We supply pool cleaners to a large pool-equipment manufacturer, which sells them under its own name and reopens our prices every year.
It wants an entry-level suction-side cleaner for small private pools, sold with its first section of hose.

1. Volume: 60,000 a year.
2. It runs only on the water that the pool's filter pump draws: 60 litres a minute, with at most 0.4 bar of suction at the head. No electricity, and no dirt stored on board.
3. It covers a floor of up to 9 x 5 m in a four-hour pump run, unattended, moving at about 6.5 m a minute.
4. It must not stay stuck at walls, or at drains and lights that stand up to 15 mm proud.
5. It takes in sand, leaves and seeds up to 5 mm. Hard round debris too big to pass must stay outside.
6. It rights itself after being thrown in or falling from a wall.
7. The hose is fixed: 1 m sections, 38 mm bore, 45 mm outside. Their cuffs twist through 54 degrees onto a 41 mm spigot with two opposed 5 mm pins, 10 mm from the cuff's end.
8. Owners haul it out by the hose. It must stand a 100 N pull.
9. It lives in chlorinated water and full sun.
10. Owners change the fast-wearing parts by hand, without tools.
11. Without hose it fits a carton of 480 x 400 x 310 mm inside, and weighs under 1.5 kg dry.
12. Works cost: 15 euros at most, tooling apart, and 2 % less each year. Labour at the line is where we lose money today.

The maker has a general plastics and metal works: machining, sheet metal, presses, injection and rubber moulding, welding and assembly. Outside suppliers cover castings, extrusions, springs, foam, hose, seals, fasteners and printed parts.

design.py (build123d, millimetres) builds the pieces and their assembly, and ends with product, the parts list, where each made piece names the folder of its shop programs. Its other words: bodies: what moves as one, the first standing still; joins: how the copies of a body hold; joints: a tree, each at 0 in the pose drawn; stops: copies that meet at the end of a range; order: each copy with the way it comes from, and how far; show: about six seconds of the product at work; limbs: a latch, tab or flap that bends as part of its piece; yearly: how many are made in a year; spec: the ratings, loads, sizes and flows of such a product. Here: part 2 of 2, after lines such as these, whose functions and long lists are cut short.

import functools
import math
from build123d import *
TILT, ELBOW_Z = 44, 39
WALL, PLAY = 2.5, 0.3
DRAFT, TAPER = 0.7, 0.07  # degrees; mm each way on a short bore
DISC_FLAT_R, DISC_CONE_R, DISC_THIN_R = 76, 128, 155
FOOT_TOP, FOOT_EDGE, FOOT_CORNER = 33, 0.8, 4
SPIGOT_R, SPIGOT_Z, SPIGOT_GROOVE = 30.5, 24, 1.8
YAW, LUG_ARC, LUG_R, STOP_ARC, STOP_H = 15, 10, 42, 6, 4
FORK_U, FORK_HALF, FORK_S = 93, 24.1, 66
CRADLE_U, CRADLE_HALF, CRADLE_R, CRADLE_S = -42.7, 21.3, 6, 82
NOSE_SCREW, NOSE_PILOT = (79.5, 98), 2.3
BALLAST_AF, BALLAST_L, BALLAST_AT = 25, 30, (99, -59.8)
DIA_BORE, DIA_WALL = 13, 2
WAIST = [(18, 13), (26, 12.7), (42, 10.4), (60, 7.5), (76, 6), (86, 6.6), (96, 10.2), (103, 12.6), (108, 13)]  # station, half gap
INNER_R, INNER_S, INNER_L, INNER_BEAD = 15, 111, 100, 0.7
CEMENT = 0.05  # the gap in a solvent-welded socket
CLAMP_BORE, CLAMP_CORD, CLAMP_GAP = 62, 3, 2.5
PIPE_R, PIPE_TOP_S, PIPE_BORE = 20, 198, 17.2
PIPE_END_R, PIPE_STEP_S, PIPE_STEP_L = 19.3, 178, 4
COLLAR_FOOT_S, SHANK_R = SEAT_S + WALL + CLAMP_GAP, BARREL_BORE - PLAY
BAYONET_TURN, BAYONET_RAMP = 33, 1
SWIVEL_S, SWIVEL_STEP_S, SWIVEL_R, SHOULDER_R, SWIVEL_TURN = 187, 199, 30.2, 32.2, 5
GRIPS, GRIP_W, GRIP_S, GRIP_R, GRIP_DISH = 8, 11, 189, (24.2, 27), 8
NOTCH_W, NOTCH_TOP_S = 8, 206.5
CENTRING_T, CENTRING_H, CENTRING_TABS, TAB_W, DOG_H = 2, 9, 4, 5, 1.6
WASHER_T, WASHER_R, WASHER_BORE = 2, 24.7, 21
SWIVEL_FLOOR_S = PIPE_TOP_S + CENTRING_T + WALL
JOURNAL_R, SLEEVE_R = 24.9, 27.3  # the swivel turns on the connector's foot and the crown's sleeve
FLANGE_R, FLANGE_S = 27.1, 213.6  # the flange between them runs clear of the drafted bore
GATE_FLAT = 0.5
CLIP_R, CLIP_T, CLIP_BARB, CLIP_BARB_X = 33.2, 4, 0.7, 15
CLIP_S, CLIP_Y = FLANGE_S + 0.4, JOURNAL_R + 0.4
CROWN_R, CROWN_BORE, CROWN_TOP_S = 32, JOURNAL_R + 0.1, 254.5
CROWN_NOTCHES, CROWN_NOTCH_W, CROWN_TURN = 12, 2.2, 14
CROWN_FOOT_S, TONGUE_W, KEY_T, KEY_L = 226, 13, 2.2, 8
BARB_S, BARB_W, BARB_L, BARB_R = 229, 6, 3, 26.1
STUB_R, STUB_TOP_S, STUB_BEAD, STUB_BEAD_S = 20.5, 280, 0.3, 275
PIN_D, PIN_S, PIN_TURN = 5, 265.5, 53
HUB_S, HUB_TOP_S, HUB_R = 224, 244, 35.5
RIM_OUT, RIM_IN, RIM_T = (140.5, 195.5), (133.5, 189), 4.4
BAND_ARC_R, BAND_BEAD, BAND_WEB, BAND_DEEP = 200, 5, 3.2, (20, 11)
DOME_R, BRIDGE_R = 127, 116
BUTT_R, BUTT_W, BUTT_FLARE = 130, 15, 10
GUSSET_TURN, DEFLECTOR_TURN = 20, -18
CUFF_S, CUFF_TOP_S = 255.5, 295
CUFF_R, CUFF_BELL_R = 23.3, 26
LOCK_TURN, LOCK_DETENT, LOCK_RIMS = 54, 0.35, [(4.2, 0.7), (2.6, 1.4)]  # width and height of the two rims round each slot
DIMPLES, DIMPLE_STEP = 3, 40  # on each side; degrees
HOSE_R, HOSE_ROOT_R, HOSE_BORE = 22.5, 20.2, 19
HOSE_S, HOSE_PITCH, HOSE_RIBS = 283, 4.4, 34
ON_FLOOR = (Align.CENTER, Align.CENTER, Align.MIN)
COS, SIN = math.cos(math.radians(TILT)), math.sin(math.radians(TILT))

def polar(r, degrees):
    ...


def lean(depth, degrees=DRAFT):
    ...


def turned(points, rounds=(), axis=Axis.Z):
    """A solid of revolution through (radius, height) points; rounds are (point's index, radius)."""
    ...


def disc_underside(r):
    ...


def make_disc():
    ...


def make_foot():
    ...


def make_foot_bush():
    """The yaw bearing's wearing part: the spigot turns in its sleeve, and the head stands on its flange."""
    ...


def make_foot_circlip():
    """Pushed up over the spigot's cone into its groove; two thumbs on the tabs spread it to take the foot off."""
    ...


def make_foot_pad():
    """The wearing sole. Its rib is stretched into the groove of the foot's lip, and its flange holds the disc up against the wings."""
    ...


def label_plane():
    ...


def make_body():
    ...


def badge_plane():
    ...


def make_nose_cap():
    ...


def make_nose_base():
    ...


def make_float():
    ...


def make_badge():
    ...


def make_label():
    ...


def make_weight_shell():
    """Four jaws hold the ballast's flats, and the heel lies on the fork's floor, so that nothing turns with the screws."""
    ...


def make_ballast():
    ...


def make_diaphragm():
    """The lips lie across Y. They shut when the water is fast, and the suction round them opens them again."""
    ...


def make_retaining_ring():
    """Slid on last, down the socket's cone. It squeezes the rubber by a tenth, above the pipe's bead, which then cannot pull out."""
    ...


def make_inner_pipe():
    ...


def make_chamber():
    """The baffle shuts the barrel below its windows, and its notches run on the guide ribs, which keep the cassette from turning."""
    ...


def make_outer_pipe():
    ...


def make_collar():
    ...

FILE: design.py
# ---------------------------------------------------------------- swivel

def make_centring_ring():
    """Clamped on the outer pipe's end. Its tabs centre the inner pipe; between them the suction reaches the outside of the diaphragm."""
    with BuildPart() as p:
        with BuildSketch(Plane.XY.offset(PIPE_TOP_S)):
            Circle(PIPE_END_R - 0.4)
            Circle(PIPE_BORE, mode=Mode.SUBTRACT)
        extrude(amount=CENTRING_T)
        with BuildPart(mode=Mode.PRIVATE) as tabs:
            with BuildSketch(Plane.XY.offset(PIPE_TOP_S)):
                with PolarLocations(INNER_R + 1, CENTRING_TABS):
                    Rectangle(6, TAB_W)
            extrude(amount=CENTRING_H, taper=2)
            top = PIPE_TOP_S + CENTRING_H
            add(turned([(INNER_R + 0.9, PIPE_TOP_S), (PIPE_BORE + 0.3, PIPE_TOP_S), (PIPE_BORE, top), (INNER_R + PLAY, top), (INNER_R + PLAY + 0.15, PIPE_TOP_S + 1)]), mode=Mode.INTERSECT)
        add(tabs.part)
        with BuildSketch(Plane.XY.offset(PIPE_TOP_S)):
            with PolarLocations(PIPE_BORE + 0.6, 2, 90):
                Rectangle(1.3, TAB_W - PLAY)
        extrude(amount=-DOG_H, taper=2)
    return p.part


def grip_pad():
    """A dished thumb pad on the +x bearing."""
    (low, high), top = GRIP_R, SWIVEL_STEP_S + 0.5
    with BuildPart(mode=Mode.PRIVATE) as p:
        with BuildSketch(Plane.YZ.offset(PIPE_END_R + 1)):
            with BuildLine():
                half, waist = GRIP_W / 2, GRIP_S + GRIP_W / 2
                ThreePointArc((0.1 - half, waist), (0, GRIP_S), (half - 0.1, waist))
                Polyline((half - 0.1, waist), (half, top), (-half, top), (0.1 - half, waist))
            make_face()
        extrude(amount=high - PIPE_END_R)
        add(turned([(0, GRIP_S), (low, GRIP_S), (high, top), (0, top)]), mode=Mode.INTERSECT)
        with Locations((low - 1 + GRIP_DISH, 0, GRIP_S)):
            Cone(GRIP_DISH, GRIP_DISH - 1.2, top - GRIP_S, align=ON_FLOOR, mode=Mode.SUBTRACT)
    return p.part


def clip_slots():
    """A slot across each side of the swivel body, with a step at one end for the clip's barb."""
    with BuildPart(mode=Mode.PRIVATE) as p:
        with BuildSketch(Plane.XY.offset(CLIP_S - 0.1)):
            Polygon((CLIP_R, CLIP_Y), (CLIP_R, CLIP_R), (-CLIP_R, CLIP_R), (-CLIP_R, CLIP_Y - CLIP_BARB), (-CLIP_BARB_X, CLIP_Y - CLIP_BARB), (-CLIP_BARB_X, CLIP_Y), align=None)
            mirror(about=Plane.XZ)
        extrude(amount=CLIP_T + PLAY, dir=(0, 0, 1))
    return p.part


@functools.cache
def make_swivel_body():
    seat, top, shoulder, socket, pilot, bore = PIPE_TOP_S + CENTRING_T, HUB_TOP_S + PLAY, HUB_S - PLAY, PIPE_END_R + CEMENT, JOURNAL_R + PLAY, SLEEVE_R + PLAY
    with BuildPart() as p:
        add(turned([(socket + 0.6, SWIVEL_S), (socket + 2.2, SWIVEL_S), (socket + 3.3, SWIVEL_S + 4), (socket + 4.2, SWIVEL_STEP_S), (SWIVEL_R - 0.9, SWIVEL_STEP_S), (SWIVEL_R, shoulder - 4),
                    (SHOULDER_R, shoulder - 1.5), (SHOULDER_R, shoulder), (SWIVEL_R, shoulder), (SWIVEL_R - 0.2, top - 0.8), (SWIVEL_R - 0.7, top - PLAY), (bore + 0.7, top - PLAY), (bore + 0.2, top - 1),
                    (bore - 0.15, NOTCH_TOP_S + 3.5), (pilot + 0.1, NOTCH_TOP_S + 2), (pilot, SWIVEL_FLOOR_S), (PIPE_BORE + 0.5, SWIVEL_FLOOR_S), (PIPE_BORE + 0.5, seat), (socket - TAPER - 0.02, seat),
                    (socket + TAPER, SWIVEL_S + 0.6)], [(2, 10), (4, 0.8), (1, 0.8)]))
        with PolarLocations(0, GRIPS):
            add(grip_pad())
        with BuildSketch(Plane.XY.offset(SWIVEL_STEP_S - 0.5)):
            with PolarLocations(pilot + 4.6, GRIPS):
                Rectangle(6, NOTCH_W)
        extrude(amount=NOTCH_TOP_S - SWIVEL_STEP_S + 0.5, taper=1.5, mode=Mode.SUBTRACT)
        add(clip_slots(), mode=Mode.SUBTRACT)
    return p.part


def make_swivel_clip():
    """Its legs pass through the swivel body's slots, above the connector's flange. Their barbs are square: spread the tips to draw it out."""
    leg, catch = CLIP_Y + 0.05, -CLIP_BARB_X - 0.15
    back = math.sqrt((SWIVEL_R + 0.1) ** 2 - leg ** 2)
    with BuildPart() as p:
        with BuildSketch(Plane.XY.offset(CLIP_S)):
            Circle(CLIP_R)
            with BuildLine():
                side = Polyline((back, leg), (catch, leg), (catch, leg - CLIP_BARB), (catch - 2.5, leg - CLIP_BARB), (catch - 4.5, leg + 0.4), (-CLIP_R - 1, leg + 0.4), (-CLIP_R - 1, 0))
                mirror(side, about=Plane.XZ)
                ThreePointArc((back, leg), (SWIVEL_R + 0.1, 0), (back, -leg))
            make_face(mode=Mode.SUBTRACT)
        extrude(amount=CLIP_T, dir=(0, 0, 1))
    return p.part


def make_thrust_washer():
    with BuildPart() as p:
        with BuildSketch(Plane.XY.offset(SWIVEL_FLOOR_S)):
            Circle(WASHER_R)
            Circle(WASHER_BORE, mode=Mode.SUBTRACT)
        extrude(amount=WASHER_T)
    return p.part


@functools.cache
def make_hose_connector():
    """Four keys and two barbs carry the crown."""
    foot, flange, step = SWIVEL_FLOOR_S + WASHER_T, FLANGE_S, CUFF_S - 0.3
    with BuildPart() as keys:
        with BuildSketch(Plane.YZ):
            with Locations((0, HUB_TOP_S - 0.05)):
                with GridLocations(TONGUE_W + KEY_T + 0.2, 0, 2, 1):
                    Rectangle(KEY_T, KEY_L, align=(Align.CENTER, Align.MAX))
        extrude(amount=SLEEVE_R)
        with BuildSketch(Plane.XY.offset(CROWN_FOOT_S)):
            Circle(SLEEVE_R - 0.4)
            Circle(JOURNAL_R - 1, mode=Mode.SUBTRACT)
        extrude(amount=CROWN_TOP_S - CROWN_FOOT_S, mode=Mode.INTERSECT)
    with BuildPart() as barb:
        add(turned([(JOURNAL_R - 1, BARB_S), (BARB_R, BARB_S), (BARB_R, BARB_S + 0.6), (JOURNAL_R, BARB_S + BARB_L), (JOURNAL_R - 1, BARB_S + BARB_L)]))
        with Locations((JOURNAL_R, 0, BARB_S)):
            Box(JOURNAL_R, BARB_W, 3 * BARB_L, mode=Mode.INTERSECT)
    with BuildPart() as p:
        add(turned([(JOURNAL_R - 2.2, foot), (JOURNAL_R - 0.5, foot), (JOURNAL_R, foot + 0.5), (JOURNAL_R, flange - WALL - 0.5), (FLANGE_R - 0.4, flange - WALL), (FLANGE_R, flange - WALL + 0.5), (FLANGE_R, flange - 0.15),
                    (JOURNAL_R - 0.4, flange), (JOURNAL_R - 0.4, CLIP_S + CLIP_T + 0.5), (JOURNAL_R, CLIP_S + CLIP_T + 1.5),
                    (JOURNAL_R, step - 0.6), (JOURNAL_R - 0.6, step - 0.1), (STUB_R, step + 0.2), (STUB_R, STUB_BEAD_S - 1.5), (STUB_R + STUB_BEAD, STUB_BEAD_S - 0.5),
                    (STUB_R + STUB_BEAD, STUB_BEAD_S + 0.5), (STUB_R - 0.2, STUB_TOP_S - 1), (STUB_R - 0.8, STUB_TOP_S), (STUB_R - 2.2, STUB_TOP_S), (STUB_R - 2.5, step - WALL), (JOURNAL_R - 2.7, step - WALL - 1)],
                   [(20, 1.2), (19, 1.2)]))
        # a drafted flat on the flange keeps the gate's vestige inside its rim
        with BuildSketch(Plane.XY.offset(foot)):
            flat = FLANGE_R - GATE_FLAT
            Polygon((0, flat), (8, flat - lean(8)), (8, FLANGE_R + 1), (-8, FLANGE_R + 1), (-8, flat - lean(8)), align=None)
        extrude(amount=flange - foot, mode=Mode.SUBTRACT)
        with PolarLocations(0, 2):
            add(keys.part)
            add(barb.part)
        for turn in (0, 180):
            with Locations(Rot(0, 0, turn) * Pos(STUB_R - 1, 0, PIN_S) * Rot(0, 90, 0)):
                length = JOURNAL_R - STUB_R + 0.9
                add(turned([(0, 0), (PIN_D / 2, 0), (PIN_D / 2 - 0.08, length), (1.05, length), (1, length - 2.5), (0, length - 2.5)], [(2, 0.6)]))
    return p.part


@functools.cache
def make_crown():
    """The connector's grip: one hand holds it while the other twists the cuff. It also keeps the deflector on.
    Its sleeve is the swivel's upper journal; two tongues snap over the connector's barbs, and the swivel body's bore then keeps them shut."""
    seat, slit = HUB_TOP_S + PLAY, KEY_T + 0.2
    with BuildPart() as p:
        add(turned([(CROWN_BORE + 0.9, CROWN_FOOT_S), (SLEEVE_R - 0.4, CROWN_FOOT_S), (SLEEVE_R + 0.05, CROWN_FOOT_S + 0.7), (SLEEVE_R + 0.2, seat), (CROWN_R, seat), (CROWN_R, seat + 1),
                    (CROWN_R - 2.6, CROWN_TOP_S - 2.2), (CROWN_BORE + 1.8, CROWN_TOP_S - 1.6), (CROWN_BORE + 1.6, CROWN_TOP_S), (CROWN_BORE, CROWN_TOP_S), (CROWN_BORE + 0.28, CROWN_FOOT_S + 1)], [(6, 1.6), (8, 0.5)]))
        with BuildSketch(Plane.XY.offset(seat + 1.2)):
            with PolarLocations(CROWN_BORE + 5.2, CROWN_NOTCHES, CROWN_TURN - PIN_TURN):
                Rectangle(6, CROWN_NOTCH_W)
        extrude(amount=CROWN_TOP_S - seat, taper=-1.5, mode=Mode.SUBTRACT)
        with BuildSketch(Plane.YZ):
            with Locations((0, HUB_TOP_S)):
                with GridLocations(TONGUE_W + slit, 0, 2, 1):
                    Rectangle(slit, HUB_TOP_S - CROWN_FOOT_S + 1, align=(Align.CENTER, Align.MAX))
            with Locations((0, BARB_S - 0.15)):
                Rectangle(BARB_W + 0.6, BARB_L + 0.5, align=(Align.CENTER, Align.MIN))
        extrude(amount=CROWN_R, both=True, mode=Mode.SUBTRACT)
    return p.part


# ---------------------------------------------------------------- deflector

def dome(r):
    """The station of the bands' upper edge at a radius."""
    return HUB_TOP_S - 0.6 - DOME_R + math.sqrt(DOME_R ** 2 - max(0, r - HUB_R) ** 2)


def under_dome(drop, r0, r1, floor):
    with BuildPart(mode=Mode.PRIVATE) as p:
        with BuildSketch(Plane.XZ):
            with BuildLine():
                arc = ThreePointArc(*[(r, dome(r) - drop) for r in (r0, (r0 + r1) / 2, r1)])
                Polyline(arc @ 1, (r1, floor), (r0, floor), arc @ 0)
            make_face()
        revolve(axis=Axis.Z)
    return p.part


def band():
    centre = Vector(HUB_R - 0.8 + BAND_ARC_R, 0)
    reach = math.degrees(math.acos((centre.X ** 2 + BAND_ARC_R ** 2 - BUTT_R ** 2) / (2 * centre.X * BAND_ARC_R)))
    with BuildPart(mode=Mode.PRIVATE) as p:
        for k in range(-7, 8):
            across = polar(1, 180 + reach * k / 7)
            at = centre + across * BAND_ARC_R
            deep = BAND_DEEP[0] + (BAND_DEEP[1] - BAND_DEEP[0]) * (k / 7) ** 2 - 1
            with BuildSketch(Plane(origin=at + Vector(0, 0, dome(at.length)), x_dir=across, z_dir=across.cross(Vector(0, 0, 1)))):
                with BuildLine():
                    b, w = BAND_BEAD / 2, BAND_WEB / 2
                    ThreePointArc((-b, -2.2), (0, 0), (b, -2.2))
                    Polyline((b, -2.2), (w, -5.2), (w - 0.4, -deep))
                    ThreePointArc((w - 0.4, -deep), (0, -deep - 1), (0.4 - w, -deep))
                    Polyline((0.4 - w, -deep), (-w, -5.2), (-b, -2.2))
                make_face()
        loft()
    return p.part


def butt_block(section, width, degrees, flare=0):
    """A drafted block on the -x bearing, through (radius, station) points; width is that at the rim's inner edge, and it flares toward the rim."""
    with BuildPart(mode=Mode.PRIVATE) as p:
        for out in (-12, 12):
            with BuildSketch(Plane.YZ.offset(-RIM_IN[0] - out)):
                with Locations((0, RIM_IN[1] - 5)):
                    Trapezoid(width + 2 * lean(5, degrees) + 2 * lean(out, flare), 24, 90 - degrees, align=(Align.CENTER, Align.MIN))
        loft(ruled=True)
        add(turned(section), mode=Mode.INTERSECT)
    return p.part


def butt_room(grow=0):
    """The block is hollow from below, and the gap between its two bands runs on into the hollow."""
    start, end, floor = Vector(BUTT_R - 4, dome(BUTT_R) - 1.6), Vector(RIM_OUT[0] - 2, RIM_OUT[1] - 1.6), RIM_IN[1] - 4
    rooms = []
    for first, last, drop, width in ((0, 0.6, 0.3, 5.2), (0.42, 1, 0, BUTT_W - 5.4)):
        a, b = (start + (end - start) * share + Vector(side * grow, grow - drop) for share, side in ((first, -1), (last, 1)))
        rooms.append(butt_block([(a.X, a.Y), (b.X, b.Y), (b.X + 0.2, floor), (a.X - 0.2, floor)], width + 2 * grow, 2))
    return rooms[0] + rooms[1]


def bridge():
    with BuildPart(mode=Mode.PRIVATE) as p:
        with Locations((-(BRIDGE_R + BUTT_R) / 2, 0, RIM_IN[1])):
            Box(BUTT_R - BRIDGE_R, BUTT_W / 2 - 0.6, 40, align=ON_FLOOR)
        add(under_dome(0.25, BRIDGE_R - 2, BUTT_R + 3, RIM_IN[1] - 5), mode=Mode.INTERSECT)
        add(under_dome(4, BRIDGE_R - 3, BUTT_R + 4, RIM_IN[1] - 6), mode=Mode.SUBTRACT)
    return p.part


def hub():
    """Where a band passes, its web takes the place of the hub's wall; two gussets tie them."""
    bore, under = SWIVEL_R + PLAY, HUB_TOP_S - 2.8
    with BuildPart(mode=Mode.PRIVATE) as p:
        add(turned([(bore + 0.2, HUB_S), (bore + WALL, HUB_S), (bore + WALL + 0.3, under - 0.6), (HUB_R, under), (HUB_R - 0.1, HUB_TOP_S), (bore, HUB_TOP_S)], [(4, 1)]))
        with Locations(*[Location((0, 0, HUB_S - 1), turn - GUSSET_TURN) for turn in (0, 120, 240)]):
            Cylinder(HUB_R + 1, under - HUB_S + 1.1, 2 * GUSSET_TURN, align=(Align.NONE, Align.NONE, Align.NONE), mode=Mode.SUBTRACT)
        with BuildSketch(Plane.XY.offset(under + 0.4)):
            with Locations(*[Location(polar(bore + 3.5, turn), turn) for turn in (k * 120 + side * GUSSET_TURN for k in range(3) for side in (1, -1))]):
                Rectangle(6.9, 2.4)
        extrude(amount=under + 0.2 - HUB_S, dir=(0, 0, -1), taper=0.8)
    return p.part


@functools.cache
def make_deflector():
    butt = butt_block([(BUTT_R - 1.2, dome(BUTT_R - 1.2) + 0.3), (BUTT_R - 0.8, RIM_IN[1] + 1), (RIM_IN[0] - 0.5, RIM_IN[1] - 1), RIM_OUT, (RIM_OUT[0] - 1, RIM_OUT[1] + 1.6)], BUTT_W, 0.8, BUTT_FLARE)
    with BuildPart() as p:
        with BuildSketch(Plane.XZ):
            SlotCenterPoint((Vector(RIM_OUT) + Vector(RIM_IN)) / 2, RIM_OUT, RIM_T)
        revolve(axis=Axis.Z)
        add(hub())
        for shape, mode in ((butt, Mode.ADD), (band(), Mode.ADD), (bridge(), Mode.ADD), (butt_room(), Mode.SUBTRACT)):
            with PolarLocations(0, 3):
                add(shape, mode=mode)
    return p.part


# ---------------------------------------------------------------- hose

def cuff_room():
    """The bore, which seals on the spigot, and the two channels by which the pins enter."""
    with BuildPart(mode=Mode.PRIVATE) as p:
        add(turned([(0, CUFF_S), (STUB_R + 0.8, CUFF_S), (STUB_R + 0.2, CUFF_S + 0.8), (STUB_R - 0.06, HOSE_S), (0, HOSE_S)]))
        with BuildSketch(Plane.XY.offset(CUFF_S)):
            with PolarLocations(STUB_R, 2, -LOCK_TURN / 2):
                RectangleRounded(2 * (JOURNAL_R + 0.3 - STUB_R), PIN_D + 0.6, 0.8)
        extrude(amount=PIN_S - CUFF_S, taper=0.6)
    return p.part


@functools.cache
def make_hose_cuff():
    """A twist lock: each pin enters under a bridge and turns along its slot, past a detent."""
    slot, half = PIN_D + 0.16, LOCK_TURN / 2
    reach = (CUFF_R + 1.5) * math.sin(math.radians(half)) + PIN_D / 2 / math.cos(math.radians(half)) + 0.2
    with BuildPart() as lock:
        for wide, high in LOCK_RIMS:
            with BuildPart(mode=Mode.PRIVATE) as rim:
                with BuildSketch(Plane.YZ.offset(STUB_R / 2)):
                    with Locations((0, PIN_S)):
                        SlotOverall(2 * (reach + wide) - 1, slot + 2 * wide)
                extrude(amount=CUFF_R, taper=1.5)
                add(turned([(0, CUFF_S), (CUFF_R + high, CUFF_S), (CUFF_R + high, HOSE_S), (0, HOSE_S)]), mode=Mode.INTERSECT)
            add(rim.part)
        with Locations(Location(polar(CUFF_R - 1.2, -half) + Vector(0, 0, CUFF_S))):
            Cylinder(5.6, PIN_S - CUFF_S - slot / 2 + 1, align=ON_FLOOR)
    with BuildPart() as way:
        with BuildSketch(Plane.YZ.offset(STUB_R / 2)):
            with Locations((0, PIN_S)):
                SlotOverall(2 * reach, slot)
            with Locations((6.3, PIN_S - slot / 2 - 0.6), (6.3, PIN_S + slot / 2 + 0.6)):
                Circle(0.7 + LOCK_DETENT, mode=Mode.SUBTRACT)
        extrude(amount=CUFF_R, taper=-DRAFT)
    with BuildPart() as p:
        add(turned([(0, CUFF_S), (CUFF_R + 1, CUFF_S), (CUFF_R + 1, CUFF_S + 2), (CUFF_R, CUFF_S + 3), (CUFF_R, 278), (CUFF_BELL_R, 284.5), (CUFF_BELL_R - 0.2, 291), (HOSE_R + 1.8, CUFF_TOP_S - 0.6), (HOSE_R, CUFF_TOP_S), (0, CUFF_TOP_S)],
                   [(4, 3), (5, 10), (6, 5)]))
        with PolarLocations(0, 2):
            add(lock.part)
        with PolarLocations(0, 2):
            add(way.part, mode=Mode.SUBTRACT)
        with Locations(*[Location((0, 0, HOSE_S + 1), turn) for turn in (0, 180)]):
            with PolarLocations(CUFF_BELL_R + 16.6, DIMPLES, -DIMPLE_STEP, 2 * DIMPLE_STEP, endpoint=True):
                Sphere(18, mode=Mode.SUBTRACT)
        add(cuff_room(), mode=Mode.SUBTRACT)
        with Locations((0, 0, HOSE_S)):
            Cylinder(HOSE_R, CUFF_TOP_S - HOSE_S, align=ON_FLOOR, mode=Mode.SUBTRACT)
    return p.part


@functools.cache
def make_hose():
    """The first stretch of the 1 m section"""
    start = CUFF_TOP_S + 2
    end = start + HOSE_RIBS * HOSE_PITCH
    with BuildPart() as p:
        with BuildSketch(Plane.XZ):
            with BuildLine():
                Polyline((HOSE_ROOT_R, end), (HOSE_BORE, end), (HOSE_BORE, HOSE_S), (HOSE_R, HOSE_S), (HOSE_R, start - 0.3), (HOSE_ROOT_R, start))
                for k in range(HOSE_RIBS):
                    s = start + k * HOSE_PITCH
                    Line((HOSE_ROOT_R, s), (HOSE_ROOT_R, s + 1))
                    ThreePointArc((HOSE_ROOT_R, s + 1), (HOSE_R, s + (1 + HOSE_PITCH) / 2), (HOSE_ROOT_R, s + HOSE_PITCH))
            make_face()
        revolve(axis=Axis.Z)
    return p.part


# ---------------------------------------------------------------- standard parts

def pan_screw(d, length, head_d, head_h, tip_d, tip_l):
    with BuildPart() as p:
        add(turned([(0, -length), (tip_d / 2, -length), (d / 2, tip_l - length), (d / 2, 0), (head_d / 2, 0), (head_d / 2, head_h), (0, head_h)], [(5, 0.55 * head_h)]))
        with BuildSketch(Plane.XY.offset(head_h)):
            Rectangle(0.55 * head_d, 0.22 * d)
            Rectangle(0.22 * d, 0.55 * head_d)
        extrude(amount=-0.55 * head_h, mode=Mode.SUBTRACT)
    return p.part


def make_nose_screw():
    return pan_screw(2.9, 13, 5.5, 2.4, 0.6, 2.3)


def make_ballast_screw():
    return pan_screw(4, 16, 8, 3.1, 3.1, 0.5)


def make_compression_ring():
    with BuildPart() as p:
        Torus((CLAMP_BORE + CLAMP_CORD) / 2, CLAMP_CORD / 2)
    return p.part


HEAD = Pos(0, 0, ELBOW_Z) * Rot(0, -TILT, 0)  # x along the pipe, z toward the nose
PIPE = Pos(0, 0, ELBOW_Z) * Rot(0, 90 - TILT, 0)  # z along the pipe
LIPS = PIPE * Rot(0, 0, 90)
CHEEK = WALL + 0.2


def across(at, y):
    """A place on the body with z pointing out to the side on which y lies."""
    return HEAD * Pos(at[0], y, at[1]) * Rot(-math.copysign(90, y), 0, 0)


if __name__ == "__main__":
    weight_shell, nose_screw, ballast_screw = make_weight_shell(), make_nose_screw(), make_ballast_screw()
    assembly = Compound(children=[
        HEAD * make_body(),  # Body-1
        HEAD * make_nose_base(),  # Nose base-1
        HEAD * make_float(),  # Float-1
        HEAD * make_nose_cap(),  # Nose cap-1
        HEAD * make_badge(),  # Badge-1
        HEAD * label_plane().location * make_label(),  # Label-1
        *[across(NOSE_SCREW, side * (FORK_HALF + CHEEK)) * nose_screw for side in (1, -1)],  # Nose screw
        across(BALLAST_AT, 0) * make_ballast(),  # Ballast-1
        *[across(BALLAST_AT, 0) * Rot(0, turn, 0) * weight_shell for turn in (0, 180)],  # Weight shell
        *[across(BALLAST_AT, side * (CRADLE_HALF + CHEEK)) * ballast_screw for side in (1, -1)],  # Ballast screw
        Location() * make_foot(),  # Foot-1
        Location() * make_foot_bush(),  # Foot bush-1
        Location() * make_foot_circlip(),  # Foot circlip-1
        Location() * make_disc(),  # Disc-1
        Location() * make_foot_pad(),  # Foot pad-1
        PIPE * make_chamber(),  # Chamber-1
        LIPS * make_diaphragm(),  # Diaphragm-1
        PIPE * make_retaining_ring(),  # Retaining ring-1
        PIPE * make_inner_pipe(),  # Inner pipe-1
        PIPE * make_outer_pipe(),  # Outer pipe-1
        PIPE * Pos(0, 0, COLLAR_FOOT_S - CLAMP_GAP / 2) * make_compression_ring(),  # Compression ring-1
        PIPE * make_collar(),  # Collar-1
        PIPE * make_centring_ring(),  # Centring ring-1
        PIPE * Rot(0, 0, SWIVEL_TURN) * make_swivel_body(),  # Swivel body-1
        PIPE * Rot(0, 0, SWIVEL_TURN) * make_swivel_clip(),  # Swivel clip-1
        PIPE * make_thrust_washer(),  # Thrust washer-1
        PIPE * Rot(0, 0, PIN_TURN) * make_hose_connector(),  # Hose connector-1
        PIPE * Rot(0, 0, DEFLECTOR_TURN) * make_deflector(),  # Deflector-1
        PIPE * Rot(0, 0, PIN_TURN) * make_crown(),  # Crown-1
        PIPE * Rot(0, 0, PIN_TURN - LOCK_TURN / 2) * make_hose_cuff(),  # Hose cuff-1
        PIPE * make_hose(),  # Hose-1
    ])

ALONG, UP = (COS, 0, SIN), (-SIN, 0, COS)


def on_pipe(s):
    return [s * COS, 0, ELBOW_Z + s * SIN]


def made(name, material, colour):
    return {name: {"folder": name.lower().replace(" ", "_"), "material": material, "finish": colour + " plastic"}}


def put(*copies, way=ALONG, travel=120):
    return {"put": list(copies), "from": list(way), "travel": travel}


def twist_on(copy, degrees, travel):
    return {**put(copy, travel=travel), "turn": {"at": on_pipe(0), "axis": ALONG, "angle": degrees}}


CLIP_WAY = (PIPE * Rot(0, 0, SWIVEL_TURN)).x_axis.direction
BLUE, DISC_BLUE, NAVY, YELLOW = "#1f66b4", "#3b7dc6", "#1a3f8c", "#ffd400"
LIP_ROOT, LIP_END, LIP_SHUT, FLEX_X, FLEX = WAIST[2], WAIST[4], 8.5, DISC_FLAT_R + 6, 25
BEATS = [(-4, 15, 0, 0), (-9, 35, 0, 0), (-14, 60, 12, 0), (-12, 50, 22, 0), (-6, 20, 10, 0), (0, -20, 0, 0),
         (6, -70, 0, 12), (11, -120, 0, 22), (14, -140, 0, 10), (10, -100, 0, 0), (5, -45, 0, 0), (0, 0, 0, 0)]

product = {
    "name": "Suction-side pool cleaner",
    "yearly": 60000,
    # The PP is a UV-stabilised grade, the TPU is a polyether grade of 80 Shore A, and the foam has closed cells
    "pieces": {
        **made("Body", "ASA", BLUE),
        **made("Nose base", "ASA", BLUE),
        **made("Nose cap", "ASA", BLUE),
        **made("Float", "foam", "#f0f0ea"),
        "Badge": {"bought": "self-adhesive badge 35 x 32", "material": "TPU", "finish": "#2f6fe0 plastic", "grams": 1.5},
        "Label": {"bought": "self-adhesive domed label 29 x 13", "material": "TPU", "finish": "#9aa0a6 plastic", "grams": 0.3},
        "Nose screw": {"bought": "TAPPING 2.9x13", "material": "stainless steel 316", "finish": "stainless steel"},
        "Ballast": {"folder": "ballast", "material": "stainless steel 316", "finish": "stainless steel"},
        **made("Weight shell", "ASA", BLUE),
        "Ballast screw": {"bought": "ISO7045 M4x16", "material": "stainless steel 316", "finish": "stainless steel"},  # with a nylon locking patch
        **made("Foot", "ASA", BLUE),
        **made("Foot bush", "HDPE", BLUE),
        **made("Foot circlip", "PP", "#f4f4f0"),
        **made("Disc", "TPU", DISC_BLUE),
        **made("Foot pad", "TPU", "#8e99a6"),
        **made("Chamber", "ASA", "#1c2630"),
        **made("Diaphragm", "silicone", "#f2dc3c"),
        **made("Retaining ring", "PP", "#f4f4f0"),
        **made("Inner pipe", "PP", "#e6e8ea"),
        **made("Outer pipe", "ASA", "#4d6272"),
        "Compression ring": {"bought": "ORING 62x3", "material": "rubber EPDM", "finish": "black rubber"},  # 50 Shore A, so that a hand can squeeze it
        **made("Collar", "ASA", YELLOW),
        **made("Centring ring", "PP", "#22262b"),
        **made("Swivel body", "ASA", NAVY),
        **made("Swivel clip", "ASA", NAVY),
        **made("Thrust washer", "HDPE", "#f4f4f0"),
        **made("Hose connector", "PP", NAVY),  # an impact copolymer
        **made("Deflector", "PP", "#2c72c0"),  # an impact copolymer
        **made("Crown", "PP", "#142c6e"),
        **made("Hose cuff", "TPE", "#1890e0"),
        "Hose": {"bought": "corrugated polyethylene pool hose, 38 bore, 1 m section with plain ends", "material": "LDPE", "finish": "#9cc2e2 plastic", "grams": 45},
    },
    # The thrust washer lies loose, and turns with either the head or the hose
    "bodies": {
        "disc": ["Disc-1", "Foot-1", "Foot bush-1", "Foot pad-1"],
        "head": ["Body-1", "Nose base-1", "Float-1", "Nose cap-1", "Badge-1", "Label-1", "Nose screw-1", "Nose screw-2", "Ballast-1", "Weight shell-1", "Weight shell-2",
                 "Ballast screw-1", "Ballast screw-2", "Chamber-1", "Diaphragm-1", "Retaining ring-1", "Inner pipe-1", "Foot circlip-1", "Outer pipe-1",
                 "Compression ring-1", "Collar-1", "Centring ring-1", "Swivel body-1", "Swivel clip-1", "Thrust washer-1"],
        "deflector": ["Deflector-1"],
        "hose": ["Hose connector-1", "Crown-1", "Hose cuff-1", "Hose-1"],
    },
    "joins": [
        ["Nose cap-1", "Nose base-1", "weld"],  # ultrasonic
        ["Badge-1", "Nose cap-1", "glue"],
        ["Label-1", "Body-1", "glue"],
        ["Foot pad-1", "Foot-1", "snap"],
        ["Foot circlip-1", "Body-1", "snap"],
        ["Collar-1", "Body-1", "snap"],  # a bayonet with two sprung pips
        ["Outer pipe-1", "Chamber-1", "glue"],  # solvent-welded sockets, as in pool pipework
        ["Swivel body-1", "Outer pipe-1", "glue"],
        ["Swivel clip-1", "Swivel body-1", "snap"],
        ["Crown-1", "Hose connector-1", "snap"],
        ["Diaphragm-1", "Chamber-1", "press"],
        ["Inner pipe-1", "Diaphragm-1", "press"],
        ["Retaining ring-1", "Diaphragm-1", "press"],
        ["Hose cuff-1", "Hose connector-1", "snap"],  # a twist lock with a detent, undone by hand
        ["Hose cuff-1", "Hose-1", "overmould"],
    ],
    "joints": [
        {"name": "yaw", "type": "hinge", "on": "disc", "moves": "head", "at": [0, 0, FOOT_TOP], "axis": [0, 0, 1], "range": [-YAW, YAW]},
        {"name": "deflector", "type": "hinge", "on": "head", "moves": "deflector", "at": on_pipe(HUB_S), "axis": ALONG},
        {"name": "swivel", "type": "hinge", "on": "head", "moves": "hose", "at": on_pipe(CROWN_FOOT_S), "axis": ALONG},
    ],
    "stops": [{"joint": "yaw", "at": side * YAW, "between": ["Body-1", "Foot-1"]} for side in (1, -1)],
    "limbs": [
        *[{"name": name, "of": "Diaphragm-1", "box": [[-DIA_BORE / 2, min(side * 2, side * 16), LIP_ROOT[0]], [DIA_BORE / 2, max(side * 2, side * 16), LIP_END[0]]],
           "at": tuple((LIPS * Pos(0, side * (LIP_ROOT[1] + 1), LIP_ROOT[0])).position), "axis": [0, side, 0], "range": [0, LIP_SHUT]} for name, side in (("upper lip", 1), ("lower lip", -1))],
        *[{"name": name, "of": "Disc-1", "box": [[min(side * FLEX_X, side * 200), -185, -1], [max(side * FLEX_X, side * 200), 185, 25]],
           "at": [side * FLEX_X, 0, disc_underside(FLEX_X)], "axis": [0, -side, 0], "range": [0, FLEX]} for name, side in (("disc front", 1), ("disc rear", -1))],
    ],
    "order": [
        {"put": ["Body-1"]},
        {"group": "nose", "steps": [{"put": ["Nose base-1"]}, put("Float-1", way=UP), put("Nose cap-1", way=UP), put("Badge-1", way=tuple((HEAD * badge_plane().location).z_axis.direction), travel=20)]},
        put("@nose", way=UP),
        put("Nose screw-1", way=(0, 1, 0), travel=40),
        put("Nose screw-2", way=(0, -1, 0), travel=40),
        {"group": "weight", "steps": [{"put": ["Weight shell-2"]}, put("Ballast-1", way=(0, 1, 0), travel=40), put("Weight shell-1", way=(0, 1, 0), travel=40)]},
        put("@weight", way=(SIN, 0, -COS), travel=50),
        put("Ballast screw-1", way=(0, 1, 0), travel=40),
        put("Ballast screw-2", way=(0, -1, 0), travel=40),
        put("Label-1", way=tuple((HEAD * label_plane().location).z_axis.direction), travel=10),
        {"group": "foot", "steps": [{"put": ["Foot-1"]}, put("Foot bush-1", way=(0, 0, 1), travel=20)]},
        put("@foot", way=(0, 0, -1), travel=40),
        put("Foot circlip-1", way=(0, 0, -1), travel=40),
        put("Disc-1", way=(0, 0, -1), travel=30),
        put("Foot pad-1", way=(0, 0, -1), travel=30),
        {"group": "valve", "steps": [{"put": ["Diaphragm-1"]}, put("Inner pipe-1", travel=40), put("Retaining ring-1", travel=110)]},
        {"group": "cassette", "steps": [{"put": ["Chamber-1"]}, put("Outer pipe-1", travel=30), put("@valve", way=(-COS, 0, -SIN), travel=220)]},
        put("@cassette", travel=150),
        put("Compression ring-1"),
        twist_on("Collar-1", BAYONET_TURN, 120),
        put("Centring ring-1", travel=30),
        put("Swivel body-1", travel=40),
        put("Thrust washer-1", travel=60),
        put("Deflector-1"),
        {"group": "connector", "steps": [{"put": ["Hose connector-1"]}, put("Crown-1", travel=60)]},
        put("@connector", travel=60),
        {"put": ["Swivel clip-1"], "path": [tuple(CLIP_WAY * 42), tuple(Vector(ALONG) * -25), tuple(CLIP_WAY * 20)]},
        {"group": "hose", "steps": [{"put": ["Hose-1"]}, put("Hose cuff-1", way=(-COS, 0, -SIN), travel=30)]},  # the cuff is moulded onto the hose
        twist_on("@hose", LOCK_TURN, 40),
    ],
    "show": [{"move": {"upper lip": LIP_SHUT * (k % 2), "lower lip": LIP_SHUT * (k % 2), "yaw": yaw, "swivel": swivel, "deflector": 30 * k, "disc front": front, "disc rear": rear}, "seconds": 0.5}
             for k, (yaw, swivel, front, rear) in enumerate(BEATS, 1)],
    # There is nothing electric: the pool's filter pump draws about 60 litres a minute through the hose.
    "spec": {
        "size": [None, 360, None],
        "grams": 1260,
        # It works under water: the mouths are the foot's windows and the pad's gaps, the collar floods freely, and suction seals the swivel on its washer
        "flows": [{"of": "water", "bar": 0.4, "in": [0, 0, SPIGOT_Z - 6], "out": on_pipe(CUFF_TOP_S + HOSE_RIBS * HOSE_PITCH - 2), "bore": 11}],
    },
}
